We build handling equipment and sell it through dealers to steel stockists and machine shops. Their cranes stop at the bay wall, so stock waits for a forklift; they need a low, battery-powered rail cart to carry it through.

1. Carry 5,000 kg on a deck 2,000 mm across the track by 1,500 mm along it. The load is spread out or stands on four feet.
2. Run indoors on level track of 1,435 mm gauge, with rails flush with the floor. Only the wheel flanges may go below the rail top.
3. Keep the deck within 650 mm of the rail top, the overall length within 2,500 mm and the complete cart within 1,800 kg.
4. Travel at any speed up to 24 m/min. Dealers stock 48 V chargers and 1.5 kW motor spares, so keep to those ratings. One charge must give 3 hours at rated power.
5. Stop a full load from top speed within 250 mm, hold it when parked, and let a dead cart be towed.
6. The operator walks alongside with a radio handset. A stop button on the handset and another on the cart must each cut the drive and apply the brake. The cart must stop itself at the track ends, warn people while moving, and refuse to drive with a charger plugged in.
7. Batteries must lift out from above. A complete wheelset must come out with hand tools and a crane, without cutting.
8. We expect 120 carts a year in one size. Works cost should stay below $9,500, for a dealer price near $15,000.
9. We are plate fabricators with a small gear shop that has free hours. Our mill cannot take a whole frame, and our lathe cannot take a full-width axle or a large wheel.

**Design reasoning**

**What the load asks for**

I allow 1,600 kg for the cart, so 6,600 kg rolls. With the load centred, each wheel carries 6,600 × 9.81 / 4 = 16.2 kN. If the load's centre stands over one axle, each wheel there carries (5,000 + 800) × 9.81 / 2 = 28.4 kN, and I size the running gear for that.

Starting at 0.4 m/s², with 1.5% rolling drag, takes 6,600 × (0.4 + 0.147) = 3.6 kN. On 300 mm wheels that is 540 N m at the axle.

**Fitting it all between two axles**

Batteries stacked over a drive would push the deck up to its height limit. I put the axles 1,030 mm apart and lay the batteries, then the motor, between them. The axle bearings sit outboard of the wheels. Inboard bearings would shorten the axle, but their covers and grease nipples would be hidden behind the wheels. Each wheel runs inside a box girder with 10 mm webs, which leaves 1,320 mm clear between the girders. The deck comes out 565 mm above the rail.

Two channels, 160 × 65 × 8, span that gap beside the hatch. If the whole load stood at their mid-span, each would see 24.5 kN × 1.32 m / 4 = 8.1 kN m. On a section modulus of 100 cm³ that is 81 MPa, which S235 carries. The hatch has six ribs, 80 deep. One 12.3 kN foot in the middle of one rib gives 12.3 × 0.735 / 4 = 2.3 kN m and about 100 MPa.

The axles are 75 mm C45 bar. Their weakest section in bending is the 66 mm relief groove inside the wheel. The rail head's centre lies about 77 mm from the bearing's centre, so 28.4 kN gives 2.2 kN m and 78 MPa. It reverses at every turn, so fatigue at the groove and the press fits, with torque and side thrust, is still to be worked out. One 22212 spherical roller bearing per end forgives some misalignment of a welded frame. One end of each axle is located, and the other floats 2 mm each way.

**Getting 24 m/min to the rail**

A 1,500 rpm motor needs about 59 to 1. A worm reducer would waste battery charge and could lock a dead cart against towing. Two equal spur or helical stages would need a last gear of about 130 teeth. At module 2.5 that has a radius of 162 mm, and the axle stands only 150 mm above the rail top. Three helical stages, 17:82, 17:53 and 17:66, give 58.4 to 1 and 24.2 m/min, with a last gear of 87 mm radius.

The motor's 9.5 N m becomes 9.5 × 58.4 × 0.95 = 527 N m at the axle, or 950 N m at 1.8 times rated torque. That covers the 540 N m start. With half the weight on the driven axle and a grip of 0.15, the wheels can pass 4.9 kN, so one driven axle is enough for a centred load. Driving both axles would add a second reducer and motor to the cost.

At 950 N m the last mesh carries 950 / 0.084 = 11.3 kN, so all gears are carburised 16MnCr5. The pinion sits toward one end of the third shaft, where the bearing takes 0.74 of the 12 kN tooth force, or 8.9 kN, before the second mesh adds its share. A ball bearing of that size has a static rating near 7.8 kN, so I fit NJ205 rollers.

We make the reducer ourselves, because the gear shop has the hours. It hangs on the axle by a keyed hollow shaft, so it needs no machined base on the frame. A rubber-bushed arm, 187 mm from the axle, takes the reaction: 950 / 0.187 = 5.1 kN, into two cheeks under a cross channel. The case halves and motor bell are sand-cast iron; at 120 a year, die-casting tools would not pay. Castings need draft, even walls and stock on their machined faces.

**A frame that the mill cannot hold**

The frame is laser-cut S235 plate and sawn bar, channel and tube, joined by fillet welds. Its hard task is to hold four axle boxes square. Each box bears on two faces of a bent 12 mm horn plate. I face the 7 mm liners as loose plates, weld them to the horns, and weld the horns in on a jig of four dummy boxes. The jig, levelled again in the cold frame, guides the drill. Shim packs, 3 mm nominal and anything from 0 to 6, take up what welding moves.

The axles are too long for the lathe. Their ends are milled, and their seats ground in one holding. The wheels are cast 42CrMo4, milled, hardened and ground, then pressed on and keyed.

**Power and stopping**

Four 12 V, 150 Ah lead-acid blocks give 48 V. Lithium would be lighter, but we have mass to spare and not money. They stand in a folded tray under a 730 × 1,100 hatch.

The stop button, selector, charging interlock, start button, motor thermal switch and overtravel switch pick up one run relay in series. Its output passes through the receiver's two stop relays, and it alone feeds the contactor coil, the brake and the beacon. Either stop button therefore cuts the drive and drops the spring-applied brake. Its 16 N m on the motor shaft holds 16 × 58.4 = 930 N m at the axle, and a hand lever frees it for towing.

The battery leads and motor leads are 16 mm². The motor leads run aft through a channel duct, a conduit against one girder and a second duct, clear of the wheels and the hatch.

**Building and taking apart**

The frame is welded, drilled through the jig and painted. The reducer, complete with its motor, slides onto the driven axle between two set rings before the wheels and boxes go on. Both wheelsets rise into the horns from below and take their shims and screws. The reducer slides along the axle to meet its cheeks before the set rings are tightened. Tray, batteries, hatch and buffers follow. A wheelset comes out by eight M16 screws; the driven one also needs its torque bolt undone, and the leads of the motor, the brake and the overtravel switch. To take the reducer off its axle, one wheel must be pressed off.

**Check against the request**

- Payload and deck: size met. The cross channels and hatch ribs hold by the sums above, the axles only if their fatigue sum shows it; the girders, and narrow feet between hatch ribs or deck ribs (up to 391 mm apart), are to be tested.
- Track: met. The horn legs are lowest, 15 mm above the rail top, and tread wear will eat into that.
- Deck height: met, 565 mm. An eye bolt on the hatch would stand 55 mm proud, and rock a flat load if someone forgot to unscrew it. The hatch therefore has a lifting ring that folds into a pit, with its highest part 2 mm below the deck. A foot small enough to enter the pit, 84 × 60 mm, must stay off it.
- Length: met, 2,190 mm. Mass: about 1,600 kg by estimate, to be weighed.
- Speed and ratings: met with a centred load, 48 V, 1.5 kW and 24.2 m/min on new wheels, falling to 24 once they have worn 3 mm in diameter; a four-quadrant controller sets any speed below that. With the load's centre over the idler axle, 1.2 kN of grip barely beats 1.0 kN of drag, so the cart may not start at all. Either both axles must be driven, or the buyer must agree to a limit on the load's centre.
- Running time: to be tested. At 37 A I count on 80% of 150 Ah, or 3.2 hours. That is a guess for a three-hour discharge: the maker's figure must confirm 120 Ah, or larger blocks go in. Three hours allow 120 / 3 = 40 A, which leaves 3 A for the controls and both brakes; the second brake must be chosen to fit within that.
- Stopping: not shown yet with a centred load. The ramp takes 0.4² / (2 × 0.4) = 0.20 m, which leaves 0.12 s for the delay of radio and controller; a longer one needs a steeper ramp. An emergency stop takes 40 mm before the brake bites and 110 mm after, to be tested. With the load's centre over the idler axle this is missed: the driven wheels grip only 1.2 kN, and an emergency stop grows to 0.04 + 0.45 = 0.49 m, drag left out. That is the price of one driven axle. The idler axle must get a spring-applied brake of its own, dropped with the first; its torque, its part in a ramped stop and its current have to be worked out, and it adds cost.
- Parking: met on level track. Towing: missed. There is no towing eye, so a strap must go round the buffer posts, and with a load on the hatch the brake's lever must be reached from behind, over the axle. Each end must get a towing eye. A cable must bring the release of both brakes out to a sprung handle at the cart's side, which sets them again when let go. Its pull, travel and path have to be worked out once the second brake is chosen.
- Warning: met in the circuit. Stop buttons and charging interlock: open. One welded contact in the run relay would defeat the cart's button and the interlock, so a second, monitored relay must be added. That button also sits at the front, 193 mm above the rail, where one must step before the cart to reach it; each side needs one.
- Track ends: to be tested. A roller-lever switch at each end opens the command for its own direction. It acts through the controller alone, and if that failed, only the buffers would be left. A third switch, for overtravel, therefore sits at the rear on the cart's other side and drops the run relay, whichever way its lever is turned. At each track end it meets a ramp of its own, 0.5 m past the point where the command opens. The ramp holds it open over the last 0.5 m before the buffers touch, as the longest stop takes 0.49 m. A cart that trips it has to be towed back.
- Batteries and wheelsets: met as drawn. The idler axle's brake and both release cables must also come undone with hand tools.
- Cost: not costed. Lead-acid blocks, one driven axle and an unmachined frame serve it. Every piece, the second brake and the grinding of the 1,684 mm axles must be priced against $9,500 before release.

The model that follows has no idler axle brake, release cables, towing eyes, second run relay or side stop buttons yet. They protect people beside the cart, so I will not release it until they are drawn in.

design.py (build123d, millimetres) builds the pieces and their assembly, and ends with product, the parts list, where each made piece names the folder of its shop programs. Its other words: bodies: what moves as one, the first standing still; joins: how the copies of a body hold; joints: a tree, each at 0 in the pose drawn; stops: copies that meet at the end of a range; couples: gears, screws, belts and cables; rolls: how it runs on the floor; cables: drawn only; order: each copy with the way it comes from, and how far; show: about six seconds of the product at work; along: threaded on before the wire is fixed; carries: the load of its use; yearly: how many are made in a year; spec: the ratings, loads, sizes and flows of such a product; drives: what moves each axis; tools: tool points with their payload; tolerances: datums, sizes and fits that matter, by piece. Part 1 of 4:

FILE: design.py
"""Battery rail transfer cart: 5 t on a 2000 x 1500 deck, 48 V, 1.5 kW, 24 m/min."""

from collections import namedtuple
from math import acos, asin, atan, cos, degrees, pi, radians, sin, tan

from build123d import *


# ---- Track and wheels. x runs along the rails; the cart stands on its flanges.
GAUGE, SIDE_PLAY = 1435, 5.5  # standard gauge
TREAD_D, FLANGE_D, WHEEL_W, FLANGE_T, FLANK_ANGLE, THROAT_R, TIP_R = 300, 350, 105, 22, 10, 5, 6
RIM_R, HUB_R, WEB_T, POCKET_DRAFT, POCKET_R = 110, 58, 26, 6, 10
CLAMP_HOLE = 6.6  # holds a large piece on the mill's table
AXLE_X, AXLE_Z, RAIL_Z = 515, FLANGE_D / 2, (FLANGE_D - TREAD_D) / 2
WHEEL_Y = GAUGE / 2 - SIDE_PLAY - FLANGE_T
PAYLOAD_KG = 5000

# ---- Deck and hatch
DECK_L, DECK_W, DECK_R, DECK_Z, OVERHANG = 1500, 2000, 20, RAIL_Z + 565, 8
PLATE, THIN_PLATE = 10, 8
UNDER_Z = DECK_Z - PLATE
HATCH_X, HATCH_L, HATCH_W, HATCH_GAP, HATCH_R, HATCH_EDGE = -40, 730, 1100, 2.5, 5, 17
HATCH_RIB_L, HATCH_RIB_H, HATCH_RIB_PITCH, HATCH_RIBS = 640, 80, 180, 6
HATCH_BEVEL = 4  # clears the weld between deck and ledge
RING_PIT, RING_PIT_X, RING_D, RING_L = (84, 60, 8), 30, 10, 50  # the lifting ring's pit; its pin lies at the hatch's centre, so that the hatch hangs level
LEDGE_W, LEDGE_T, LEDGE_LAP = 60, 15, 25
LEDGE_X, LEDGE_Y = HATCH_L / 2 + HATCH_GAP + LEDGE_LAP, HATCH_W / 2 + HATCH_GAP + LEDGE_LAP
HATCH_HOLES = [(i * (HATCH_L / 2 - HATCH_EDGE), j * (HATCH_W / 2 - HATCH_EDGE)) for i in (-1, 1) for j in (-1, 1)]

# ---- End plates and skirts
END_X, SIDE_Y = DECK_L / 2 - OVERHANG, DECK_W / 2 - OVERHANG
INNER_X, SKIRT_Y = END_X - PLATE, SIDE_Y - THIN_PLATE
SKIRT_Z, LOBE_Z, WAIST_Z, NOTCH_Z = 440, 265, 357, 413
STEP_Y, LOBE_OUT_Y, LOBE_IN_Y, WAIST_Y, NOTCH_Y = 975, 880, 590, 445, 210
GAUGE_Y, GAUGE_Z, GAUGE_BEZEL, GAUGE_BODY, GAUGE_SCREWS = 335, 538, (40, 80, 3), (30, 46, 36), 68

# ---- Girders
WEB_Y, FLANGE_Y, FLANGE_Z = 831, 885, 90
INNER_WEB_Y, FLANGE_IN_Y, GIRDER_X = 665, 625, 330
SPAN_Y = INNER_WEB_Y - PLATE / 2
GUSSET_X, UPPER_RIB_X, STAY_Z, VENT, GIRDER_FILLET = 300, 455, 170, 15, 8
SEAT = 100  # from the axle to each face of the horn
HORN_T, HORN_R, HORN_IN_Y, LEG_Z = 12, 20, 800, 40
HORN_X, HORN_Z = AXLE_X - SEAT, AXLE_Z + SEAT
LEG_X, HORN_TOP = HORN_X - HORN_T, HORN_Z + HORN_T
LEG_GUSSET_X, LEG_GUSSET_Y = (235, 300), 868
# The frame is too large for the mill. The liners are faced loose, and a jig of four dummy axle boxes holds them square and in line while the horns are welded in.
# Levelled again in the cold frame, the jig guides the drill, and each shim pack is picked to fill the gap to it
LINER_T, LINER_IN, BOX_SHIM = 7, 62, 3  # packs of 0 to 6 take up 3 of welding error each way
PAD_L, PAD_W, PAD_T, WINDOW_W, WINDOW_H = 62, 34, 20, 80, 45
BEAM, BEARER, DUCT = (160, 65, 8), (100, 50, 6), (80, 25, 4)  # channels: width, height, wall
BEAM_X = (HATCH_X - LEDGE_X, HATCH_X + LEDGE_X)
RIB_H, RIB_Y, BRIDGE_Z, DUCT_X, DUCT_Z = 100, 430, 365, 500, 320
CONDUIT_D, CONDUIT_WALL, CONDUIT_L, CONDUIT_Z = 38, 4, 860, 360
CONDUIT_Y = SPAN_Y - CONDUIT_D / 2

# ---- Buffers; the rear pair repeats the front one
BUFFER_Y, BUFFER_Z, BUFFER_PLATE, BUFFER_PITCH = 740, 405, (180, 280, 12), (100, 180)
POST_D, POST_WALL, POST_L, DISC_T, POST_VENT, POST_FILLET = 121, 6, 206, 15, 30, 10
HEAD_D, HEAD_L, HEAD_GROOVES = 135, 120, (34, 78)
BUFFER_HOLES = [(i * BUFFER_PITCH[0] / 2, j * BUFFER_PITCH[1] / 2) for i in (-1, 1) for j in (-1, 1)]

# ---- Axles and axle boxes
Key = namedtuple("Key", "w h depth length corner", defaults=[0])  # DIN 6885 A; with a corner radius for its seat, it has square ends
Bearing = namedtuple("Bearing", "d outer w")
AXLE_D, WHEEL_BORE, WHEEL_EDGE = 75, 70, 1
SHRINK, PRESS, BEARING_FIT = 0.06, 0.03, 0.012  # interferences, on the shaft's diameter
SLIP, HUB_SLIP, TRACK_UNDER = 0.05, 0.02, 0.08  # under size: the reducer's seat, the coupling's seats, and the seal tracks, which the bearings pass over
WHEEL_KEY, REDUCER_KEY = Key(20, 12, 7.5, 70), Key(20, 12, 7.5, 110)
WHEEL_SEAT_L, CONE_ANGLE, JOURNAL_R = 95, 30, 10
GROOVE_DEPTH, GROOVE_W, GROOVE_R = 2, 6, 3  # the relief at the shoulder, which the hub overhangs
AXLE_BEARING, AXLE_SEAL = Bearing(60, 110, 28), Bearing(75, 95, 8)  # 22212 and DIN 3760
BOX_Y, BOX_W, BARREL_R, BOX_CORNER, BOX_SEAT = 801, 60, 80, 20, SEAT - LINER_T - BOX_SHIM
FOOT_T, FOOT_L, FOOT_R, FOOT_BOLT, FOOT_PITCH, SPOT_D = 22, 130, 14, 112, 30, 26
BOX_SHOULDER, BOX_LIP, BOX_LIP_D, FLINGER_D, FLINGER_T = 12, 3, 82, 92, 4
END_CAP_D, END_CAP_T, END_CAP_PCD, END_CAP_THREAD = 72, 10, 34, 22
FLOAT = 2  # each way at one end of an axle; two rings fill it at the other
BEARING_Y = BOX_Y + BOX_SHOULDER + FLOAT
COLLAR_L, END_CAP_Y = BEARING_Y - WHEEL_Y - WHEEL_W, BEARING_Y + AXLE_BEARING.w
AXLE_END_Y = END_CAP_Y - 1  # short of the cap, so that its screws clamp the bearing
CAP_R, CAP_T, CAP_BOSS_R, CAP_BOSS_H, CAP_BOLT_R, CAP_ROOM_R = 86, 10, 56, 3, 68, 47
CAP_SPIGOT = BOX_W - BOX_SHOULDER - AXLE_BEARING.w - 2 * FLOAT
FOOT_HOLES = (BOX_W / 2 - FOOT_PITCH / 2, BOX_W / 2 + FOOT_PITCH / 2)
STOCK, DRAFT = 3, 1.5  # machining stock and draft of the castings

# ---- Reducer, in its own frame: X toward the motor, Y up, Z along the axle
Stage = namedtuple("Stage", "module pinion gear centres mid width hand")  # hand of the pinion: 1 right, -1 left
FIRST, SECOND, THIRD = Stage(1.25, 17, 82, 63, -42, 20, 1), Stage(2, 17, 53, 72, -11, 30, -1), Stage(2.5, 17, 66, 106, 31, 42, 1)
PINION_EXTRA, PRESSURE_ANGLE = 4, 20
THINNING = 0.08  # modules off each tooth: the flanks stay unground, and this backlash takes up what the quench moves
THIRD_X = THIRD.centres
SECOND_X = THIRD_X + SECOND.centres
INPUT_X = SECOND_X + FIRST.centres
OUTPUT_BEARING, THIRD_BEARING = Bearing(95, 130, 18), Bearing(25, 52, 15)  # 61919, NJ205
SECOND_BEARING, INPUT_BEARING = Bearing(20, 47, 14), Bearing(17, 40, 12)  # 6204, 6203
OUTPUT_SEAL, INPUT_SEAL = Bearing(95, 120, 12), Bearing(17, 30, 7)  # DIN 3760
SEAL_LEDGE, SEAL_EDGE, OUTPUT_LEAD = 2, 1, (2.5, 6)  # a seal's shoulder, the lead-in of its bore, and the taper that its lip slides up
FIRST_BORE, SECOND_BORE, OUTPUT_BORE, INPUT_END_D, HOLLOW_L = 24, 28, 110, 14, 200
# The output gear is shrunk on at 150 C (H6/s6). Against the peak of 950 N m its fit holds 1240 N m at its loosest, and its key alone would bear 88 MPa
OUTPUT_SHRINK, OUTPUT_COLLAR_D, SPACER_FLANGE_T, KEY_END_PLAY = 0.08, 116, 3, 0.2
HOLLOW_LAND, HOLLOW_RELIEF, HOLLOW_NECK_D = 36, 0.5, 96  # it bears on the axle at its ends only, clear of where the gear squeezes it
SET_RING_D, SET_RING_W = 110, 22  # DIN 705
FIRST_KEY, SECOND_KEY, OUTPUT_KEY, INPUT_KEY = Key(8, 7, 4, 18), Key(8, 7, 4, 25), Key(28, 10, 6.9, 40, 4), Key(5, 5, 3, 25)
SPACER_D = {"input": 22, "second": 28, "third": 33, "output": 102}
CASE_R, NOSE_R, CASE_WALL, CASE_IN, CASE_RIB, CASE_PAD, CASE_FILLET = 100, 66, 8, 58, 82, 92, 4
CASE_OUT = CASE_IN + CASE_WALL
OUTPUT_BOSS_R, RIB_R, BELL_PAD_R, BOSS_FILLET, SEAT_LEDGE, SEAT_RELIEF = 74, 36, 54, 2.5, 4, 2
END_PLAY = 0.3  # of each shaft, in the cover's seats
LUG_R, LUG_H, LUG_OUT, DOWEL_D, DOWEL_L = 11, 25, 8, 8, 24
TORQUE_EYE, TORQUE_R, BUSH_D, BUSH_W, BUSH_L, BUSH_LEDGE = (130, 135), 32, 40, 40, 50, 3
TORQUE_ROOT_R, TORQUE_ROOT_DROP, SADDLE_T, SADDLE_TOP, SADDLE_FOOT = 52, 60, 14, 110, 160  # the eye's arm flares onto a saddle as deep as the case
CHEEK_W, CHEEK_HOLE, CHEEK_SLOT, TORQUE_WASHER = 56, 16.5, 10, (17, 30, 3)  # the slot points at the axle and takes up the welding's error
CHEEK_GAP = BUSH_L + 2 * TORQUE_WASHER[2]
PLUG_BOSS_R, PLUG_SPOT_D, PLUG_Z, PLUG_SPOT = 14, 20, 73, 2
DRAIN, BREATHER, OIL_LEVEL = (78, -65, PLUG_Z), (78, 65, PLUG_Z), (143, -12, CASE_RIB - PLUG_SPOT)  # all three gears dip
BELL_L, BELL_FLOOR, BELL_R, BELL_WALL, BELL_HOLE, BELL_BOLT_R, PILOT_D, PILOT_H = 114, 14, 61, 7, 58, 42, 66, 5  # it passes over the coupling
BELL_FLANGE_T, BELL_SPOT_D, BELL_TAPER = 14, 15, 5
B5_D, B5_PCD, B5_HOLE, B5_SPIGOT, B5_RECESS, MOTOR_SHAFT_D, MOTOR_SHAFT_L = 200, 165, 12, 130, 4.5, 24, 50  # IEC 90 B5
MOTOR_D, MOTOR_L, MOTOR_FLANGE_T, MOTOR_POSTS, MOTOR_POST_H = 144, 290, 12, (-190, -235), 90
TERMINAL_BOX, TERMINAL_BOX_Z = (44, 50, 60), -130  # for the thermal switch, the overtravel switch and the brake
BRAKE_D, BRAKE_L, BRAKE_PCD, BRAKE_SHAFT_D = 130, 55, 112, 20
JAW_D, JAW_HUB_L, JAW_GAP, HUB_SCREW_L, RING_SCREW_L = 55, 30, 18, 12, 16
REDUCER_Y = 215  # it slides along the axle to meet the cheeks, and is then set between two rings
MOTOR_Z = -CASE_PAD - BELL_L
INPUT_END_Z = MOTOR_Z + MOTOR_SHAFT_L + JAW_GAP
RATIO = FIRST.gear / FIRST.pinion * SECOND.gear / SECOND.pinion * THIRD.gear / THIRD.pinion
MOTOR_RPM, MOTOR_NM, START_FACTOR, EFFICIENCY = 1500, 9.5, 1.8, 0.95

# ---- Batteries
BATTERY, BATTERY_X, BATTERY_PITCH, POST_X, POST_Y, POST_H = (485, 170, 240), -100, 172, -210, 45, 5
BATTERY_LID, PACKER, CLAMP_PAD, PAD_SQUEEZE = 2, (690, 45, 6), (690, 40, 10), 3  # the lid's overhang; rubber beside the cases, and sponge on their lids
NEST_PLAY, PACKER_LEAD = 2, (4, 15)  # at each end of a block, whose length varies by 2 either way; the packers' bevels guide it in, and the clamp bars hold it
TRAY_T, STRIP_R, PACKER_EDGE = 3, 2, 1
TRAY = (BATTERY[0] + 2 * (NEST_PLAY + PACKER[2] + TRAY_T - BATTERY_LID), 770, 60)
BEARER_PITCH, ROD_Y, ROD_L, CLAMP, CLAMP_L = 240, 356, 290, (50, 38, 5), 760
TRAY_Z = FLANGE_Z + PLATE + BEARER[1]
BATTERY_Z = TRAY_Z + TRAY_T
LINK_PITCH, LINK_W, LINK_T, LUG_L, FUSE_REACH, FUSE_H = BATTERY_PITCH - 2 * POST_Y, 20, 3, 38, 35, 25

# ---- Control box, in its own frame: X to the right of one who faces it, Y up, Z out from its back
CABINET, CABINET_X, CABINET_Z, SHEET = (375, 300, 100), -575, 240, 2
RIM_W, GASKET_W, GASKET_T, GASKET_SQUEEZE, DOOR_INSET, DOOR_Z = 20, 14, 6, 2, 3, 125
RIM_Z = CABINET[2] + SHEET
DOOR = (CABINET[0] - 2 * DOOR_INSET, CABINET[1] - 2 * DOOR_INSET, DOOR_Z - RIM_Z - GASKET_T + GASKET_SQUEEZE)
DOOR_SWING = 84
PANEL_HOLE = 22.5  # IEC 60947-5-1
LATCH_AT, SELECTOR_AT, START_AT, STOP_AT, LAMP_AT = (-148, -25), (-83, -22), (-24, -22), (41, -22), (-24, 32)
HINGE_AXIS, HINGE_Y, HINGE_PITCH, HINGE_REACH = (CABINET[0] / 2 + 6, 105), (-95, 55), 24, (-15, 9)
HANGER_X, HANGER_Z, HANGER_BOLTS, HANGER_BOLT_Y = (-668, -597), 335, (40, 75), 120
HANGER_GAP = 4  # on each side of the box; washers are picked to fill it
HANGER_Y = CABINET[0] / 2 + HANGER_GAP + THIN_PLATE / 2
GLAND_PITCH, GLAND_Y, GLAND_COUNT = 33, 120, 10
GLAND_X = [(GLAND_COUNT - 1) / 2 * GLAND_PITCH - k * GLAND_PITCH for k in range(GLAND_COUNT)]
CHASSIS, CHASSIS_Y, CHASSIS_Z, CHASSIS_SCREWS = (326, 228, 2), -14, 10, (300, 211)
MOUNT_Z, BUS_Y, BUS_Z = CHASSIS_Z + CHASSIS[2], -75, 55
CONTROLLER_AT, CONTROLLER_SCREWS, POWER_Y = (99, -36), (108, 130), 5
CONVERTER_AT, CONVERTER_SCREWS = (99, 62), 106
FUSE_BLOCK, FUSE_BLOCK_AT, FUSE_BLOCK_SCREWS = (46, 30, 30), (-113, -104), 56
CONTACTOR_STUDS, CONTACTOR_SCREWS = 36, 60
CONTACTOR_AT = (GLAND_X[-1] + LINK_PITCH + CONTACTOR_STUDS / 2, BUS_Y - 5)
SIDE_Z, SIDE_HOLE, SIDE_SCREWS, ISOLATOR_Y, SOCKET_Y = 47, 45, 64, BUS_Y + 11, 40
BOARD, BOARD_AT, BOARD_LIFT, BOARD_SCREWS = (172, 90, 1.6), (-50, 40), 8, (162, 80)
BOARD_HOLES = [(i * BOARD_SCREWS[0] / 2, j * BOARD_SCREWS[1] / 2) for i in (-1, 1) for j in (-1, 1)] + [(0, 24), (0, -24)]
PLUG_PITCH, PLUG_IN = 5.08, 10  # Phoenix MSTB
PLUGS = {  # name: poles, place along the board, upper or lower edge
    "motor": (4, 64, 1), "beacon": (2, 33, 1), "radio": (6, 0, 1), "rear limit": (2, -33, 1), "charge": (2, -49.5, 1), "front limit": (2, -66, 1),
    "controller": (7, 56, -1), "supply": (2, 28, -1), "coil": (2, 12, -1),
    "stop": (2, -12, -1), "start": (2, -30, -1), "lamp": (2, -48, -1), "selector": (2, -66, -1),
}
PLUG_NAMES = {2: "Two-pole plug", 4: "Four-pole plug", 6: "Six-pole plug", 7: "Seven-pole plug"}
RADIO_Z, RADIO_SCREWS = 440, 96

# ---- Beacon and limit switches; the rear switch and the overtravel switch repeat the front one
BEACON_X, BEACON_Y, BEACON_Z, BEACON_SCREWS, SHELF, SHELF_HOLE = -668, -360, 395, 132, (128, 160), 30
SWITCH_X, SWITCH_Z, SWITCH_SCREWS, SWITCH_D, LEVER_DROP, LEVER_L = 686, 185, (30, 60), 40, 52, 65  # EN 50041
BAR_X, BAR_Z, BAR_BOLT_X, BAR_BOLT_Z, TAB = (662, 726), (110, 282), 715, (241, 269), (698, 225)

# ---- ISO fasteners: thread pitch, clearance hole, and the sizes of heads, nuts and washers
PITCH = {3: 0.5, 4: 0.7, 5: 0.8, 6: 1, 8: 1.25, 10: 1.5, 12: 1.75, 16: 2}
CLEAR = {3: 3.4, 4: 4.5, 5: 5.5, 6: 6.6, 8: 9, 10: 11, 12: 13.5, 16: 17.5}
SOCKET_HEAD = {5: (8.5, 4), 6: (10, 5), 8: (13, 6), 10: (16, 8), 16: (24, 14)}
HEXAGON = {8: (13, 5.3, 6.8), 10: (16, 6.4, 8.4), 12: (18, 7.5, 10.8), 16: (24, 10, 14.8)}
PAN_HEAD = {3: (5.6, 2.4), 4: (8, 3.1), 5: (9.5, 3.7), 6: (12, 4.6)}
WELD_NUT, WELD_NUT_HOLE, WELD_NUT_PILOT = (19, 10), 14.8, (14.7, 1.4)  # DIN 929 M12: its pilot centres it in a plain hole
FLAT_WASHER, CONTACT_WASHER, CONTACT_CONE = (8.4, 16, 1.6), (8.2, 16, 1.4), 0.6  # M8; the contact washer's cone is 1 high when free
COUNTERSINK, CLINCH_HOLE, STANDOFF_D, DRILL_POINT = 2.24, 5.4, {3: 4.2, 5: 7.1}, 140

BASE = (Align.CENTER, Align.CENTER, Align.MIN)
TOP = (Align.CENTER, Align.CENTER, Align.MAX)
SIDES = (-1, 1)
CORNERS = [(i, j) for i in SIDES for j in SIDES]


# ======== Sketches and features that many pieces share
def outline(points, plane=Plane.XY):
    """A polygon; a third number on a corner rounds it."""
    with BuildSketch(plane) as sketch:
        Polygon(*[p[:2] for p in points], align=None)
        for p in points:
            if len(p) > 2:
                fillet(sketch.vertices().sort_by_distance((*p[:2], 0))[0], p[2])
    return sketch.sketch


def section(points):
    """Half the section of a round piece, as (radius, z)."""
    return outline(points, Plane.XZ)


def both_sides(half):
    return half + [(-p[0], *p[1:]) for p in reversed(half)]


def grid(width, height, at=(0, 0)):
    return [(at[0] + i * width / 2, at[1] + j * height / 2) for i, j in CORNERS]


def polar(radius, angle, at=(0, 0)):
    return at[0] + radius * cos(radians(angle)), at[1] + radius * sin(radians(angle))


def bolt_circle(radius, at=(0, 0)):
    return [polar(radius, 45 + 90 * k, at) for k in range(4)]


def ring_points(bore, outside, z0, z1, edge=0.5):
    r, R = bore / 2, outside / 2
    return [(r + edge, z0), (R - edge, z0), (R, z0 + edge), (R, z1 - edge), (R - edge, z1), (r + edge, z1), (r, z1 - edge), (r, z0 + edge)]


def shaft_points(start, steps, edge, leads={}):
    """A shaft's outline from (diameter, end) steps, with a chamfer on each outer corner, or the taper (radial, axial) that leads gives a diameter."""
    sizes, points = [0, *(d for d, _ in steps), 0], [(0, start)]
    for k, (d, end) in enumerate(steps):
        radial, axial = leads.get(d, (edge, edge))
        rise, fall = (min(radial, (d - other) / 2) for other in (sizes[k], sizes[k + 2]))
        points += [(d / 2 - rise, start), (d / 2, start + rise * axial / radial)] if rise > 0 else [(d / 2, start)]
        points += [(d / 2, end - fall * axial / radial), (d / 2 - fall, end)] if fall > 0 else [(d / 2, end)]
        start = end
    return [p for p, q in zip(points, points[1:] + [None]) if q is None or abs(p[0] - q[0]) + abs(p[1] - q[1]) > 1e-6] + [(0, start)]


def tap_drill(d, pitch=None):
    return round(d - (pitch or PITCH[d]) + 0.001, 1)


def tapped_hole(d, depth):
    """A blind thread down from z = 0, drilled two pitches deeper."""
    core, floor = tap_drill(d) / 2, depth + 2 * PITCH[d]
    with BuildPart() as hole:
        point = core / tan(radians(DRILL_POINT / 2))
        revolve(section([(0, 0), (d / 2, 0), (d / 2, -depth), (core, -depth), (core, -floor), (0, -floor - point)]), Axis.Z)
    return hole.part


def keyseat(key, d, z):
    """The pocket for a key in a shaft of diameter d, on its +X side."""
    with BuildPart() as pocket:
        with BuildSketch(Plane.YZ.offset(d / 2 - key.depth)):
            with Locations((0, z)):
                if key.corner:
                    RectangleRounded(key.w, key.length + 2 * key.corner, key.corner)
                else:
                    SlotOverall(key.length, key.w, rotation=90)
        extrude(amount=key.h)
    return pocket.part


def keyway_top(key, bore):
    return bore / 2 + key.h - key.depth + 0.4


def keyway(key, bore):
    """The broached slot in a hub, on its +X side."""
    with BuildSketch() as slot:
        Rectangle(keyway_top(key, bore), key.w, align=(Align.MIN, Align.CENTER))
    return slot.sketch


def plate(points, thickness, holes=()):
    """A cut plate about its middle plane, with round holes as (x, y, diameter)."""
    with BuildPart() as part:
        with BuildSketch():
            add(outline(points))
            for x, y, d in holes:
                with Locations((x, y)):
                    Circle(d / 2, mode=Mode.SUBTRACT)
        extrude(amount=thickness / 2, both=True)
    return part.part


def rectangle(x0, x1, y0, y1, *radius):
    return [(x0, y0, *radius), (x1, y0, *radius), (x1, y1, *radius), (x0, y1, *radius)]


def channel(size, length, holes=()):
    """A channel along Z with its back on the XZ plane; holes through the back as (z, diameter)."""
    width, height, wall = size
    with BuildPart() as part:
        with BuildSketch():
            Rectangle(width, height, align=(Align.CENTER, Align.MIN))
            with Locations((0, wall)):
                Rectangle(width - 2 * wall, height, align=(Align.CENTER, Align.MIN), mode=Mode.SUBTRACT)
        extrude(amount=length / 2, both=True)
        for z, d in holes:
            with Locations(Plane.XZ * Pos(0, z)):
                Hole(d / 2, 2 * wall)
    return part.part


def tube(d, wall, length):
    with BuildPart() as part:
        with BuildSketch():
            Circle(d / 2)
            Circle(d / 2 - wall, mode=Mode.SUBTRACT)
        extrude(amount=length)
    return part.part


def turned(points):
    with BuildPart() as part:
        revolve(section(points), Axis.Z)
    return part.part


def pan(size, t):
    """A sheet with four sides folded up at a radius of one thickness, and relieved corners."""
    length, width, depth = size
    with BuildPart() as part:
        for plane, across, along in ((Plane.XZ, length, width), (Plane.YZ, width, length)):
            wall = across / 2
            extrude(outline(both_sides([(wall, 0, 2 * t), (wall, depth), (wall - t, depth), (wall - t, t, t)]), plane), along / 2 - 2 * t, both=True)
            for side in SIDES:
                extrude(outline(rectangle(side * wall, side * (wall - t), 3 * t, depth), plane), along / 2 - t - 0.25, both=True)
    return part.part


# ======== Deck, hatch and frame
def make_deck_plate():
    with BuildPart() as part:
        with BuildSketch():
            RectangleRounded(DECK_L, DECK_W, DECK_R)
            with Locations((HATCH_X, 0)):
                RectangleRounded(HATCH_L + 2 * HATCH_GAP, HATCH_W + 2 * HATCH_GAP, HATCH_R + HATCH_GAP, mode=Mode.SUBTRACT)
        extrude(amount=PLATE / 2, both=True)
    return part.part


def make_hatch_plate():
    with BuildPart() as part:
        with BuildSketch():
            RectangleRounded(HATCH_L, HATCH_W, HATCH_R)
        extrude(amount=PLATE / 2, both=True)
        chamfer(part.edges().group_by(Axis.Z)[0], HATCH_BEVEL)
        with Locations(*[(x, y, PLATE / 2) for x, y in HATCH_HOLES]):
            CounterSinkHole(CLEAR[10] / 2, COUNTERSINK * 10 / 2, counter_sink_angle=90)
        with BuildSketch():
            with Locations((-RING_PIT_X, 0)):
                RectangleRounded(*RING_PIT)
        extrude(amount=PLATE, both=True, mode=Mode.SUBTRACT)
    return part.part


def make_hatch_rib():
    return plate(both_sides([(HATCH_RIB_L / 2, 0), (HATCH_RIB_L / 2, -HATCH_RIB_H / 3), (HATCH_RIB_L / 2 - HATCH_RIB_H, -HATCH_RIB_H)]), PLATE)


SIDE_LEDGE_HOLES = [(x, y - LEDGE_Y + LEDGE_W / 2) for x, y in HATCH_HOLES if y > 0]


def make_side_ledge():
    return plate(rectangle(-LEDGE_X, LEDGE_X, -LEDGE_W / 2, LEDGE_W / 2), LEDGE_T, [(x, y, 10) for x, y in SIDE_LEDGE_HOLES])


def make_cross_ledge():
    return plate(rectangle(LEDGE_W - LEDGE_Y, LEDGE_Y - LEDGE_W, -LEDGE_W / 2, LEDGE_W / 2), LEDGE_T)


END_OUTLINE = [(SIDE_Y, UNDER_Z), (SIDE_Y, SKIRT_Z), (STEP_Y, SKIRT_Z), (LOBE_OUT_Y, LOBE_Z), (LOBE_IN_Y, LOBE_Z), (WAIST_Y, WAIST_Z)]
NUT_PLACES = [(side * BUFFER_Y + x, BUFFER_Z + y) for side in SIDES for x, y in BUFFER_HOLES]
END_HOLES = [(x, y, WELD_NUT_HOLE) for x, y in NUT_PLACES]
GAUGE_HOLES = [(GAUGE_Y, GAUGE_Z + side * GAUGE_SCREWS / 2) for side in SIDES]


def make_front_plate():
    with BuildPart() as part:
        add(plate(both_sides(END_OUTLINE + [(NOTCH_Y, WAIST_Z), (NOTCH_Y, NOTCH_Z, 5)]), PLATE, END_HOLES + [(x, y, 4) for x, y in GAUGE_HOLES]))
        with BuildSketch():
            with Locations((GAUGE_Y, GAUGE_Z)):
                RectangleRounded(GAUGE_BODY[0] + 2, GAUGE_BODY[1] + 2, 2)
        extrude(amount=PLATE, both=True, mode=Mode.SUBTRACT)
    return part.part


def make_rear_plate():
    return plate(both_sides(END_OUTLINE), PLATE, END_HOLES)  # without the door's notch


def make_side_skirt():
    return plate(rectangle(-INNER_X, INNER_X, SKIRT_Z, UNDER_Z), THIN_PLATE)


def make_outer_web():
    far, near, top = AXLE_X + FOOT_BOLT + WINDOW_W / 2, AXLE_X + FOOT_BOLT - WINDOW_W / 2, HORN_TOP + WINDOW_H
    window = [(far, HORN_TOP), (far, top, 10), (near, top, 10), (near, HORN_TOP)]
    return plate(both_sides([(INNER_X, UNDER_Z), (INNER_X, HORN_TOP), *window, (LEG_X, HORN_TOP, HORN_R + HORN_T), (LEG_X, FLANGE_Z + PLATE)]), PLATE)


TAB_HOLES = [(side * BAR_BOLT_X, z) for side in SIDES for z in BAR_BOLT_Z]


def make_inner_web():
    half = [(INNER_X, UNDER_Z), (INNER_X, TAB[1]), (*TAB, 5), (TAB[0], HORN_TOP, 15), (HORN_X, HORN_TOP, 40), (GIRDER_X, FLANGE_Z + PLATE)]
    return plate(both_sides(half), PLATE, [(x, y, 8) for x, y in TAB_HOLES])


def make_bottom_flange():
    half = [(LEG_X, FLANGE_Y), (LEG_X, HORN_IN_Y + 5), (GIRDER_X + 10, HORN_IN_Y + 5, 10), (GIRDER_X + 10, FLANGE_IN_Y)]
    return plate([(x, y - WEB_Y, *r) for x, y, *r in both_sides(half)], PLATE)


def make_diaphragm():
    half, low = (WEB_Y - INNER_WEB_Y - PLATE) / 2, FLANGE_Z + PLATE
    return plate(both_sides([(half - VENT, UNDER_Z), (half, UNDER_Z - VENT), (half, low + VENT), (half - VENT, low)]), THIN_PLATE)


WEB_FACE = WEB_Y + PLATE / 2


def make_side_gusset():
    low = FLANGE_Z + PLATE
    return plate([(WEB_FACE, low), (FLANGE_Y, low), (SKIRT_Y, SKIRT_Z), (SKIRT_Y, UNDER_Z), (WEB_FACE, UNDER_Z)], PLATE)


def make_girder_fillet():
    """The weld round the open bay of a girder, on its outer web: down one gusset, along the flange and up the other."""
    half, low, leg = GUSSET_X - PLATE / 2, FLANGE_Z + PLATE, GIRDER_FILLET
    runs = [((-half, UNDER_Z, 0), (1, 0, 0), (0, -1, 0), UNDER_Z - low), ((-half, low, 0), (0, 1, 0), (1, 0, 0), 2 * half), ((half, low, 0), (-1, 0, 0), (0, 1, 0), UNDER_Z - low)]
    with BuildPart() as part:
        for start, across, along, length in runs:
            with BuildSketch(Plane(start, across, along)):
                with BuildLine():
                    Polyline((0, leg), (0, 0), (leg, 0))
                    RadiusArc((leg, 0), (0, leg), 2 * leg)
                make_face()
            extrude(amount=length, dir=along)
    return part.part


def make_upper_rib():
    return plate([(WEB_FACE, HORN_TOP), (FLANGE_Y, HORN_TOP), (FLANGE_Y, SKIRT_Z, 30), (SKIRT_Y, UNDER_Z - 60), (SKIRT_Y, UNDER_Z), (WEB_FACE, UNDER_Z)], PLATE)


def make_wheel_bridge():
    """Ties the two webs above a wheel, and props the inner edge of its horn."""
    inner, outer = INNER_WEB_Y + PLATE / 2, WEB_Y - PLATE / 2
    return plate([(outer, HORN_TOP), (outer, UNDER_Z), (inner, UNDER_Z), (inner, BRIDGE_Z), (HORN_IN_Y + 2, BRIDGE_Z, 15), (HORN_IN_Y + 2, HORN_TOP)], PLATE)


def make_horn_stay():
    half = (LEG_X - GUSSET_X - PLATE / 2) / 2
    return plate(rectangle(-half, half, 0, FLANGE_Y - WEB_FACE), PLATE)


def make_leg_gusset():
    return plate([(LEG_GUSSET_X[0], FLANGE_Z), (LEG_GUSSET_X[1], LEG_Z), (LEG_X, LEG_Z), (LEG_X, FLANGE_Z)], PLATE)


def horn_plate(hand):
    """The bent seat of an axle box, about the axle: X toward the cart's end, Y up, outboard along hand x Z."""
    tip, toe, back = INNER_X - AXLE_X, LEG_Z - AXLE_Z, SEAT + HORN_T
    with BuildPart() as part:
        extrude(outline([(tip, SEAT), (tip, back), (-back, back, HORN_R + HORN_T), (-back, toe), (-SEAT, toe), (-SEAT, SEAT, HORN_R)]), FLANGE_Y - HORN_IN_Y, dir=(0, 0, hand))
        for at, along in horn_holes(hand):
            with Locations(Plane(at, z_dir=-Vector(along))):
                Hole(CLEAR[16] / 2, 2 * HORN_T)
    return part.part


def horn_holes(hand):
    places = [hand * (BOX_Y - HORN_IN_Y + z) for z in FOOT_HOLES]
    return [((FOOT_BOLT, SEAT, z), (0, 1, 0)) for z in places] + [((-SEAT, -FOOT_BOLT, z), (-1, 0, 0)) for z in places]


def make_left_horn():
    return horn_plate(-1)


def make_right_horn():
    return horn_plate(1)


PAD_HOLES = [(side * FOOT_PITCH / 2, 0) for side in SIDES]


def make_seat_pad():
    return plate(rectangle(-PAD_L / 2, PAD_L / 2, -PAD_W / 2, PAD_W / 2), PAD_T, [(x, y, 16) for x, y in PAD_HOLES])


SEAT_HOLES = [(FOOT_BOLT, side * FOOT_PITCH / 2) for side in SIDES]


def seat_plate(thickness):
    """What lies between a horn and one face of its axle box; the axle is at X = 0."""
    return plate(rectangle(-LINER_IN, FOOT_L, -BOX_W / 2, BOX_W / 2), thickness, [(x, y, CLEAR[16]) for x, y in SEAT_HOLES])


def make_seat_liner():
    return seat_plate(LINER_T)


def make_seat_shim():
    # A pack of leaves from 0.1 to 1 thick is drawn as one
    return seat_plate(BOX_SHIM)


def make_cross_beam():
    return channel(BEAM, 2 * SPAN_Y)


def make_tray_bearer():
    return channel(BEARER, 2 * SPAN_Y, [(side * ROD_Y, CLEAR[10]) for side in SIDES])


def make_cable_duct():
    return channel(DUCT, 2 * SPAN_Y)


def make_conduit():
    return tube(CONDUIT_D, CONDUIT_WALL, CONDUIT_L)


def deck_rib(beam_x, end_x):
    """The top of a rib from an end plate into the channel of a cross beam."""
    way = 1 if end_x > beam_x else -1
    web, lip, under_lip = beam_x + way * BEAM[2], beam_x + way * BEAM[1], UNDER_Z - BEAM[2]
    return [(end_x, UNDER_Z - RIB_H), (end_x, UNDER_Z), (lip, UNDER_Z), (lip, under_lip), (web, under_lip), (web, UNDER_Z - RIB_H)]


def make_front_rib():
    return plate(deck_rib(BEAM_X[0], -INNER_X), THIN_PLATE)


def make_deck_rib():
    """Its heel fills the channel, and props the flange from which the torque cheeks hang."""
    web, lip, low = BEAM_X[1] + BEAM[2], BEAM_X[1] + BEAM[1], UNDER_Z - BEAM[0] + BEAM[2] + 0.5
    return plate(deck_rib(BEAM_X[1], INNER_X)[:-1] + [(web, low), (lip, low), (lip + RIB_H, UNDER_Z - RIB_H, 30)], THIN_PLATE)


RADIO_X = sum(HANGER_X) / 2
RADIO_HOLES = [(RADIO_X, RADIO_Z + side * RADIO_SCREWS / 2) for side in SIDES]


def make_box_hanger():
    low = UNDER_Z - RIB_H
    tongue = [(HANGER_X[1], low, 15), (HANGER_X[1], HANGER_Z, 10), (HANGER_X[0], HANGER_Z, 10), (HANGER_X[0], low, 15)]
    bolts = [(CABINET_X - z, CABINET_Z + HANGER_BOLT_Y, CLEAR[8]) for z in HANGER_BOLTS]
    return plate(deck_rib(BEAM_X[0], -INNER_X) + tongue, THIN_PLATE, bolts + [(x, y, 4) for x, y in RADIO_HOLES])


def make_torque_cheek():
    top = UNDER_Z - BEAM[0] - AXLE_Z - TORQUE_EYE[1]
    with BuildPart() as part:
        add(plate(both_sides([(CHEEK_W / 2, top), (CHEEK_W / 2, -CHEEK_W / 2, 25)]), PLATE))
        with BuildSketch():
            SlotCenterToCenter(CHEEK_SLOT, CHEEK_HOLE, rotation=degrees(atan(TORQUE_EYE[1] / TORQUE_EYE[0])))
        extrude(amount=PLATE, both=True, mode=Mode.SUBTRACT)
    return part.part


SHELF_HOLES = [(0, side * BEACON_SCREWS / 2) for side in SIDES]


def make_beacon_shelf():
    back, half = -INNER_X - BEACON_X, SHELF[1] / 2
    corners = [(back, -half), (back + SHELF[0], -half, 20), (back + SHELF[0], half, 20), (back, half)]
    return plate(corners, THIN_PLATE, [(0, 0, SHELF_HOLE), *[(x, y, 6) for x, y in SHELF_HOLES]])


BAR_HOLES = grid(*SWITCH_SCREWS, (SWITCH_X, SWITCH_Z))


def make_switch_bar():
    return plate(rectangle(*BAR_X, *BAR_Z, 5), THIN_PLATE, [(BAR_BOLT_X, z, CLEAR[8]) for z in BAR_BOLT_Z] + [(x, y, 5) for x, y in BAR_HOLES])


# ======== Buffers
def make_buffer_flange():
    width, height, t = BUFFER_PLATE
    with BuildPart() as part:
        with BuildSketch():
            RectangleRounded(width, height, 5)
            Circle(POST_VENT / 2, mode=Mode.SUBTRACT)
        extrude(amount=t / 2, both=True)
        with Locations(*[(x, y, t / 2) for x, y in BUFFER_HOLES]):
            CounterSinkHole(CLEAR[12] / 2, COUNTERSINK * 12 / 2, counter_sink_angle=90)
    return part.part


def make_buffer_post():
    return tube(POST_D, POST_WALL, POST_L)


def make_post_fillet():
    # The dressed weld round the foot of a post; but for the girders' open bays, the frame's other beads are left off
    r = POST_D / 2
    with BuildPart() as part:
        with BuildSketch(Plane.XZ):
            with BuildLine():
                Polyline((r, POST_FILLET), (r, 0), (r + POST_FILLET, 0))
                RadiusArc((r + POST_FILLET, 0), (r, POST_FILLET), 2 * POST_FILLET)
            make_face()
        revolve(axis=Axis.Z)
    return part.part


def make_buffer_disc():
    with BuildPart() as part:
        Cylinder(POST_D / 2, DISC_T)
        Hole(12 / 2)  # M12 for the buffer's stud
    return part.part


def make_buffer_head():
    r = HEAD_D / 2
    grooves = [p for z in HEAD_GROOVES for p in ((r, z - 8, 6), (r - 11, z, 4), (r, z + 8, 6))]
    with BuildPart() as part:
        revolve(section([(0, -35), (6, -35), (6, 0), (r, 0, 4), *grooves, (r, HEAD_L, 8), (0, HEAD_L)]), Axis.Z)
        with Locations((0, 0, HEAD_L)):
            for radius, count in ((0, 1), (23, 6), (46, 12)):
                with PolarLocations(radius, count):
                    Hole(4.5, 3)
    return part.part


# ======== Wheelsets. Z runs outboard along the axle.
FLANGE_TIP_T = FLANGE_T - RAIL_Z * tan(radians(FLANK_ANGLE))
WHEEL_RIM = [(FLANGE_D / 2 - 3, 0), (FLANGE_D / 2, 3), (FLANGE_D / 2, FLANGE_TIP_T, TIP_R), (TREAD_D / 2, FLANGE_T, THROAT_R), (TREAD_D / 2, WHEEL_W - 3), (TREAD_D / 2 - 3, WHEEL_W)]


def wheel_pocket(face, way, lead=0):
    """The cast recess between hub and rim, from a face of the wheel toward its web."""
    depth, slope = (WHEEL_W - WEB_T) / 2, tan(radians(POCKET_DRAFT))
    mouth, floor = face - way * lead, face + way * depth
    return [(HUB_R - lead * slope, mouth), (HUB_R + depth * slope, floor, POCKET_R), (RIM_R - depth * slope, floor, POCKET_R), (RIM_R + lead * slope, mouth)]


WEB_HOLES = [polar((HUB_R + RIM_R) / 2, 30 + 60 * k) for k in range(6)]


def make_wheel():
    r, edge = WHEEL_BORE / 2, WHEEL_EDGE
    with BuildPart() as part:
        revolve(section([(r, edge), (r + edge, 0), *wheel_pocket(0, 1), *WHEEL_RIM, *wheel_pocket(WHEEL_W, -1)[::-1], (r + edge, WHEEL_W), (r, WHEEL_W - edge)]), Axis.Z)
        extrude(keyway(WHEEL_KEY, WHEEL_BORE), WHEEL_W, mode=Mode.SUBTRACT)
        with Locations(*WEB_HOLES):
            Hole(CLAMP_HOLE / 2)
    return part.part


SEAT_R, JOURNAL = (WHEEL_BORE + SHRINK) / 2, (AXLE_BEARING.d + BEARING_FIT) / 2
SEAT_Y, CONE_Y = WHEEL_Y + GROOVE_W + GROOVE_DEPTH / tan(radians(CONE_ANGLE)), WHEEL_Y + WHEEL_SEAT_L
WHEEL_KEY_Y = WHEEL_Y + WHEEL_W / 2
SLIDE_Y = REDUCER_Y - HOLLOW_L / 2 - 2 * SET_RING_W
END_CAP_HOLES = [polar(END_CAP_PCD / 2, 120 * k) for k in range(3)]
# One end of an axle: the relief, the wheel's seat, a cone that leads the wheel on, and the journal with its lead-in
AXLE_END = [(SEAT_R - GROOVE_DEPTH, WHEEL_Y, GROOVE_R), (SEAT_R - GROOVE_DEPTH, WHEEL_Y + GROOVE_W, GROOVE_R), (SEAT_R, SEAT_Y), (SEAT_R, CONE_Y),
            (JOURNAL, CONE_Y + (SEAT_R - JOURNAL) / tan(radians(CONE_ANGLE)), JOURNAL_R), (JOURNAL, AXLE_END_Y - 2), (JOURNAL - 1, AXLE_END_Y), (0, AXLE_END_Y)]


def axle_keys(driven):
    return [(WHEEL_KEY, WHEEL_BORE, -WHEEL_KEY_Y), *[(REDUCER_KEY, AXLE_D, REDUCER_Y)] * driven, (WHEEL_KEY, WHEEL_BORE, WHEEL_KEY_Y)]


def axle(driven):
    """One bar from box to box. With one wheel pressed off, the reducer slides off over its seat."""
    r, slide = AXLE_D / 2, (AXLE_D - SLIP) / 2
    body = [(r, -WHEEL_Y), *([(r, SLIDE_Y), (slide, SLIDE_Y), (slide, WHEEL_Y)] if driven else [(r, WHEEL_Y)])]
    with BuildPart() as part:
        revolve(section([(x, -z, *radius) for x, z, *radius in reversed(AXLE_END)] + body + AXLE_END), Axis.Z)
        for key, d, z in axle_keys(driven):
            add(keyseat(key, d, z), mode=Mode.SUBTRACT)
        with Locations(*[Plane((x, y, side * AXLE_END_Y), z_dir=(0, 0, side)) for side in SIDES for x, y in END_CAP_HOLES]):
            add(tapped_hole(10, END_CAP_THREAD), mode=Mode.SUBTRACT)
    return part.part


def make_idler_axle():
    return axle(False)


def make_drive_axle():
    return axle(True)


def make_axle_cap():
    with BuildPart() as part:
        Cylinder(END_CAP_D / 2, END_CAP_T)
        with Locations(*END_CAP_HOLES):
            Hole(CLEAR[10] / 2)
    return part.part


COLLAR_BORE, COLLAR_EDGE = AXLE_BEARING.d + 0.1, 1
LOCATING_BORE, LOCATING_D = AXLE_BEARING.outer - 12, AXLE_BEARING.outer - 0.4


def make_seal_collar():
    """Its flinger bears on the wheel's hub, and its far end on the bearing's inner ring."""
    r, track, edge = COLLAR_BORE / 2, AXLE_SEAL.d / 2, COLLAR_EDGE
    return turned([(r + edge, 0), (FLINGER_D / 2, 0), (FLINGER_D / 2, FLINGER_T), (track, FLINGER_T), (track, COLLAR_L - 3 * edge), (track - edge, COLLAR_L),
                   (r + edge, COLLAR_L), (r, COLLAR_L - edge), (r, edge)])


def make_locating_ring():
    return ring(LOCATING_BORE, LOCATING_D, FLOAT)


def axle_box_blank():
    """The corner box as cast, with stock on its seats; it narrows from the cover's face toward the wheel."""
    seat, under = BOX_SEAT + STOCK + 1, BOX_SEAT - FOOT_T - 3
    with BuildPart() as part:
        with BuildSketch(Plane.XY.offset(BOX_W)) as sketch:
            Polygon((-FOOT_L, seat), (-FOOT_L, under), (0, under), (under, 0), (under, -FOOT_L), (seat, -FOOT_L), (seat, seat - BOX_CORNER - STOCK), (seat - BOX_CORNER - STOCK, seat), align=None)
            Circle(BARREL_R)
            fillet([v for v in sketch.vertices() if min(v.X, v.Y) < 0 and Vector(v).length < BARREL_R + 1], FOOT_R)
        extrude(amount=-BOX_W, taper=DRAFT)
    return part.part


CAP_HOLES, CAP_THREAD = bolt_circle(CAP_BOLT_R), 18
BOX_CLAMPS = [(70, 70), (-72, 78), (78, -72)]


def make_axle_box():
    lip, seal, seat = BOX_LIP_D / 2, AXLE_SEAL.outer / 2, AXLE_BEARING.outer / 2
    with BuildPart() as part:
        add(axle_box_blank())
        extrude(outline(rectangle(-2 * SEAT, BOX_SEAT, -2 * SEAT, BOX_SEAT)), BOX_W, mode=Mode.INTERSECT)
        revolve(section([(0, 0), (lip, 0), (lip, BOX_LIP), (seal, BOX_LIP), (seal, BOX_SHOULDER - SEAL_EDGE), (seal + SEAL_EDGE, BOX_SHOULDER),
                         (seat, BOX_SHOULDER), (seat, BOX_W - 1), (seat + 1, BOX_W), (0, BOX_W)]), Axis.Z, mode=Mode.SUBTRACT)
        with Locations(*foot_seats()):
            Hole(CLEAR[16] / 2, 2 * FOOT_T)
            Cylinder(SPOT_D / 2, 6, align=BASE, mode=Mode.SUBTRACT)
        with Locations(*[(x, y, BOX_W) for x, y in CAP_HOLES]):
            add(tapped_hole(8, CAP_THREAD), mode=Mode.SUBTRACT)
        with Locations(*BOX_CLAMPS):
            Hole(CLAMP_HOLE / 2)
    return part.part


def foot_seats():
    """Where the heads of the four M16 screws bear."""
    under = BOX_SEAT - FOOT_T
    return [Plane(at, z_dir=way).location for z in FOOT_HOLES for at, way in (((-FOOT_BOLT, under, z), (0, -1, 0)), ((under, -FOOT_BOLT, z), (-1, 0, 0)))]


CAP_SPIGOT_R = AXLE_BEARING.outer / 2 - 0.05
CAP_ROOM = [(0, CAP_BOSS_H), (CAP_ROOM_R - 1, CAP_BOSS_H, 4), (CAP_ROOM_R, -CAP_SPIGOT)]
CAP_INNER = [(CAP_SPIGOT_R - 1, -CAP_SPIGOT), (CAP_SPIGOT_R, 1 - CAP_SPIGOT), (CAP_SPIGOT_R, 0), (CAP_R, 0)]
CAP_OUTER = [(CAP_R, CAP_T - 2), (CAP_R - 2, CAP_T), (CAP_BOSS_R, CAP_T), (CAP_BOSS_R - CAP_BOSS_H, CAP_T + CAP_BOSS_H), (0, CAP_T + CAP_BOSS_H)]


def make_box_cover():
    with BuildPart() as part:
        revolve(section(CAP_ROOM + CAP_INNER + CAP_OUTER), Axis.Z)
        with Locations(*CAP_HOLES):
            Hole(CLEAR[8] / 2)
        Hole(8 / 2)  # M8 x 1 for the grease nipple
    return part.part

# ======== Reducer: three helical stages, 58.4 to 1, in 2 litres of oil; the halves of its case meet on jointing compound
def helix_angle(stage):
    return degrees(acos(stage.module * (stage.pinion + stage.gear) / 2 / stage.centres))


Toothing = namedtuple("Toothing", "module count helix z0 z1 pitch_r tip_r twist")


def toothing(stage, pinion):
    """The gear and the pinion on one shaft have the same hand, so that their thrusts oppose: 750 N are left on the third shaft, and 460 N on the second."""
    count, width = (stage.pinion, stage.width + PINION_EXTRA) if pinion else (stage.gear, stage.width)
    helix = helix_angle(stage) * (stage.hand if pinion else -stage.hand)
    r = stage.module * count / 2 / cos(radians(helix))
    return Toothing(stage.module, count, helix, stage.mid - width / 2, stage.mid + width / 2, r, r + stage.module, degrees(width * tan(radians(helix)) / r))


PINIONS = [toothing(stage, True) for stage in (FIRST, SECOND, THIRD)]
GEARS = [toothing(stage, False) for stage in (FIRST, SECOND, THIRD)]


def teeth(t):
    """A helical involute wheel, with a tooth on +X at its lower face."""
    pressure = atan(tan(radians(PRESSURE_ANGLE)) / cos(radians(t.helix)))
    base, root = t.pitch_r * cos(pressure), t.tip_r - 2.25 * t.module
    radii = [root + (t.tip_r - root) * k / 5 for k in range(6)]

    def half(r):
        angle = acos(min(base / r, 1))
        return degrees(pi / 2 / t.count - THINNING * t.module / 2 / t.pitch_r + tan(pressure) - pressure - tan(angle) + angle)

    with BuildSketch(Plane.XY.offset(t.z0)) as sketch:
        with BuildLine():
            for k in range(t.count):
                a, step = 360 * k / t.count, 360 / t.count
                Spline([polar(r, a - half(r)) for r in radii])
                ThreePointArc(*[polar(t.tip_r, a + side * half(t.tip_r)) for side in (-1, 0, 1)])
                Spline([polar(r, a + half(r)) for r in reversed(radii)])
                ThreePointArc(polar(root, a + half(root)), polar(root, a + step / 2), polar(root, a + step - half(root)))
        make_face()
    return Solid.extrude_linear_with_rotation(sketch.sketch.face(), (0, 0, t.z0), (0, 0, t.z1 - t.z0), t.twist)


# Each shaft: where it starts, and its (diameter, end) steps
SHAFT_EDGE = 0.5
INPUT_TRACK, OUTPUT_TRACK = INPUT_SEAL.d - TRACK_UNDER, OUTPUT_SEAL.d - TRACK_UNDER
SEAL_LEADS = {INPUT_TRACK: (2, 4), OUTPUT_TRACK: OUTPUT_LEAD}
INPUT_SHAFT = (INPUT_END_Z, [(INPUT_END_D - HUB_SLIP, INPUT_END_Z + JAW_HUB_L), (INPUT_TRACK, -CASE_IN - INPUT_BEARING.w - 1), (INPUT_BEARING.d + BEARING_FIT, PINIONS[0].z0),
                             (18, PINIONS[0].z1 + 20), (SPACER_D["input"], CASE_IN), (INPUT_BEARING.d + BEARING_FIT, CASE_IN + INPUT_BEARING.w)])
SECOND_SHAFT = (-CASE_IN - SECOND_BEARING.w, [(SECOND_BEARING.d + BEARING_FIT, GEARS[0].z0 + 0.5), (FIRST_BORE + PRESS, GEARS[0].z1),
                                              (SPACER_D["second"], CASE_IN), (SECOND_BEARING.d + BEARING_FIT, CASE_IN + SECOND_BEARING.w)])
THIRD_SHAFT = (-CASE_IN - THIRD_BEARING.w, [(THIRD_BEARING.d + BEARING_FIT, GEARS[1].z0 + 0.5), (SECOND_BORE + PRESS, GEARS[1].z1),
                                            (SPACER_D["third"], CASE_IN), (THIRD_BEARING.d + BEARING_FIT, CASE_IN + THIRD_BEARING.w)])
HOLLOW_NECK = (GEARS[1].z0 - 2, GEARS[1].z1 + 2)  # room for the second gear
HOLLOW_SHAFT = (-HOLLOW_L / 2, [(OUTPUT_TRACK, -CASE_IN - OUTPUT_BEARING.w - 1), (OUTPUT_BEARING.d + BEARING_FIT, -CASE_IN), (SPACER_D["output"], HOLLOW_NECK[0]),
                                (OUTPUT_COLLAR_D, GEARS[2].z0), (OUTPUT_BORE + OUTPUT_SHRINK, GEARS[2].z1 - 0.5),
                                (OUTPUT_BEARING.d + BEARING_FIT, CASE_IN + OUTPUT_BEARING.w + 1), (OUTPUT_TRACK, HOLLOW_L / 2)])
RELIEF_Z = HOLLOW_L / 2 - HOLLOW_LAND
RELIEF = [(AXLE_D / 2, RELIEF_Z), (AXLE_D / 2 + HOLLOW_RELIEF, RELIEF_Z - 4 * HOLLOW_RELIEF)]
SHAFT_KEYS = [(INPUT_KEY, INPUT_END_D, INPUT_END_Z + JAW_HUB_L / 2), (FIRST_KEY, FIRST_BORE, FIRST.mid), (SECOND_KEY, SECOND_BORE, SECOND.mid),
              (OUTPUT_KEY, OUTPUT_BORE, GEARS[2].z1 - KEY_END_PLAY - OUTPUT_KEY.length / 2)]


def pinion_shaft(shaft, pinion, key):
    with BuildPart() as part:
        revolve(section(shaft_points(*shaft, SHAFT_EDGE, SEAL_LEADS)), Axis.Z)
        add(keyseat(*key), mode=Mode.SUBTRACT)
        add(teeth(pinion))
    return part.part


def make_input_shaft():
    return pinion_shaft(INPUT_SHAFT, PINIONS[0], SHAFT_KEYS[0])


def make_second_shaft():
    return pinion_shaft(SECOND_SHAFT, PINIONS[1], SHAFT_KEYS[1])


def make_third_shaft():
    return pinion_shaft(THIRD_SHAFT, PINIONS[2], SHAFT_KEYS[2])


def bore_points(d, z0, z1, edge):
    return [(0, z0), (d / 2 + edge, z0), (d / 2, z0 + edge), (d / 2, z1 - edge), (d / 2 + edge, z1), (0, z1)]


def keyed_gear(gear, bore, key):
    with BuildPart() as part:
        add(teeth(gear))
        revolve(section(bore_points(bore, gear.z0, gear.z1, SHAFT_EDGE)), Axis.Z, mode=Mode.SUBTRACT)
        extrude(keyway(key, bore), CASE_IN, both=True, mode=Mode.SUBTRACT)
    return part.part


def make_first_gear():
    return keyed_gear(GEARS[0], FIRST_BORE, FIRST_KEY)


def make_second_gear():
    return keyed_gear(GEARS[1], SECOND_BORE, SECOND_KEY)


def make_output_gear():
    return keyed_gear(GEARS[2], OUTPUT_BORE, OUTPUT_KEY)


def make_hollow_shaft():
    with BuildPart() as part:
        revolve(section(shaft_points(*HOLLOW_SHAFT, SHAFT_EDGE, SEAL_LEADS)), Axis.Z)
        revolve(section(rectangle(HOLLOW_NECK_D / 2, OUTPUT_COLLAR_D, *HOLLOW_NECK)), Axis.Z, mode=Mode.SUBTRACT)
        add(keyseat(*SHAFT_KEYS[3]), rotation=(0, 0, 180), mode=Mode.SUBTRACT)
        revolve(section(bore_points(AXLE_D, -HOLLOW_L / 2, HOLLOW_L / 2, 1)), Axis.Z, mode=Mode.SUBTRACT)
        revolve(section([(0, RELIEF_Z), *RELIEF, *[(r, -z) for r, z in reversed(RELIEF)], (0, -RELIEF_Z)]), Axis.Z, mode=Mode.SUBTRACT)
        extrude(keyway(REDUCER_KEY, AXLE_D), HOLLOW_L, both=True, mode=Mode.SUBTRACT)
    return part.part


INPUT_SPACER = ring_points(INPUT_BEARING.d + 0.1, SPACER_D["input"], -CASE_IN, PINIONS[0].z0, 0.3)
SECOND_SPACER = ring_points(SECOND_BEARING.d + 0.1, SPACER_D["second"], -CASE_IN, GEARS[0].z0, 0.3)
THIRD_SPACER = ring_points(THIRD_BEARING.d + 0.1, SPACER_D["third"], -CASE_IN, GEARS[1].z0, 0.3)
OUTPUT_SPACER = ring_points(OUTPUT_BEARING.d + 0.1, SPACER_D["output"], GEARS[2].z1, CASE_IN, 0.3)
SPACER_FLANGE = ring_points(OUTPUT_BEARING.d + 0.1, OUTPUT_COLLAR_D, GEARS[2].z1, GEARS[2].z1 + SPACER_FLANGE_T, 0.3)


def make_input_spacer():
    return turned(INPUT_SPACER)


def make_second_spacer():
    return turned(SECOND_SPACER)


def make_third_spacer():
    return turned(THIRD_SPACER)


def make_output_spacer():
    """Its flange bears on the gear and shuts the key in; its other end bears on the bearing's inner ring alone."""
    with BuildPart() as part:
        revolve(section(OUTPUT_SPACER), Axis.Z)
        revolve(section(SPACER_FLANGE), Axis.Z)
    return part.part


def belt_shape(r0, r1, x0, x1, z=0):
    """Two circles on X and their tangents."""
    touch = degrees(acos((r0 - r1) / (x1 - x0)))
    a, b = [[polar(r, side * touch, (x, 0)) for side in SIDES] for r, x in ((r0, x0), (r1, x1))]
    with BuildSketch(Plane.XY.offset(z)) as sketch:
        with BuildLine():
            ThreePointArc(a[1], (x0 - r0, 0), a[0])
            Line(a[0], b[0])
            ThreePointArc(b[0], (x1 + r1, 0), b[1])
            Line(b[1], a[1])
        make_face()
    return sketch.sketch


def on_flank(x, side, out=LUG_OUT):
    slope = asin((CASE_R - NOSE_R) / INPUT_X)
    return x, side * (CASE_R + out - x * sin(slope)) / cos(slope)


ARM_SCREWS = [on_flank(TORQUE_EYE[0] + side * 30, 1) for side in SIDES]  # they tie the root of the torque arm to the cover
LUG_SCREWS = [*[polar(CASE_R + LUG_OUT, a) for a in (122, 180, 232)], on_flank(25, 1), on_flank(235, 1), on_flank(45, -1), on_flank(150, -1),
              *[polar(NOSE_R + LUG_OUT, a, (INPUT_X, 0)) for a in (-55, 40)]]
CASE_SCREWS = LUG_SCREWS + ARM_SCREWS
CASE_DOWELS = [polar(CASE_R + LUG_OUT, 151), polar(NOSE_R + LUG_OUT, -5, (INPUT_X, 0))]
CASE_SEATS = [(0, OUTPUT_BEARING), (THIRD_X, THIRD_BEARING), (SECOND_X, SECOND_BEARING), (INPUT_X, INPUT_BEARING)]
BELL_SCREWS, BELL_THREAD, LUG_SEAT, LUG_SPOT_D = bolt_circle(BELL_BOLT_R, (INPUT_X, 0)), 16, LUG_H - 2, 14


def case_room():
    with BuildPart() as room:
        extrude(belt_shape(CASE_R - CASE_WALL, NOSE_R - CASE_WALL, 0, INPUT_X), CASE_IN, taper=DRAFT)
        fillet(room.edges().group_by(Axis.Z)[-1], CASE_FILLET)
    return room.part
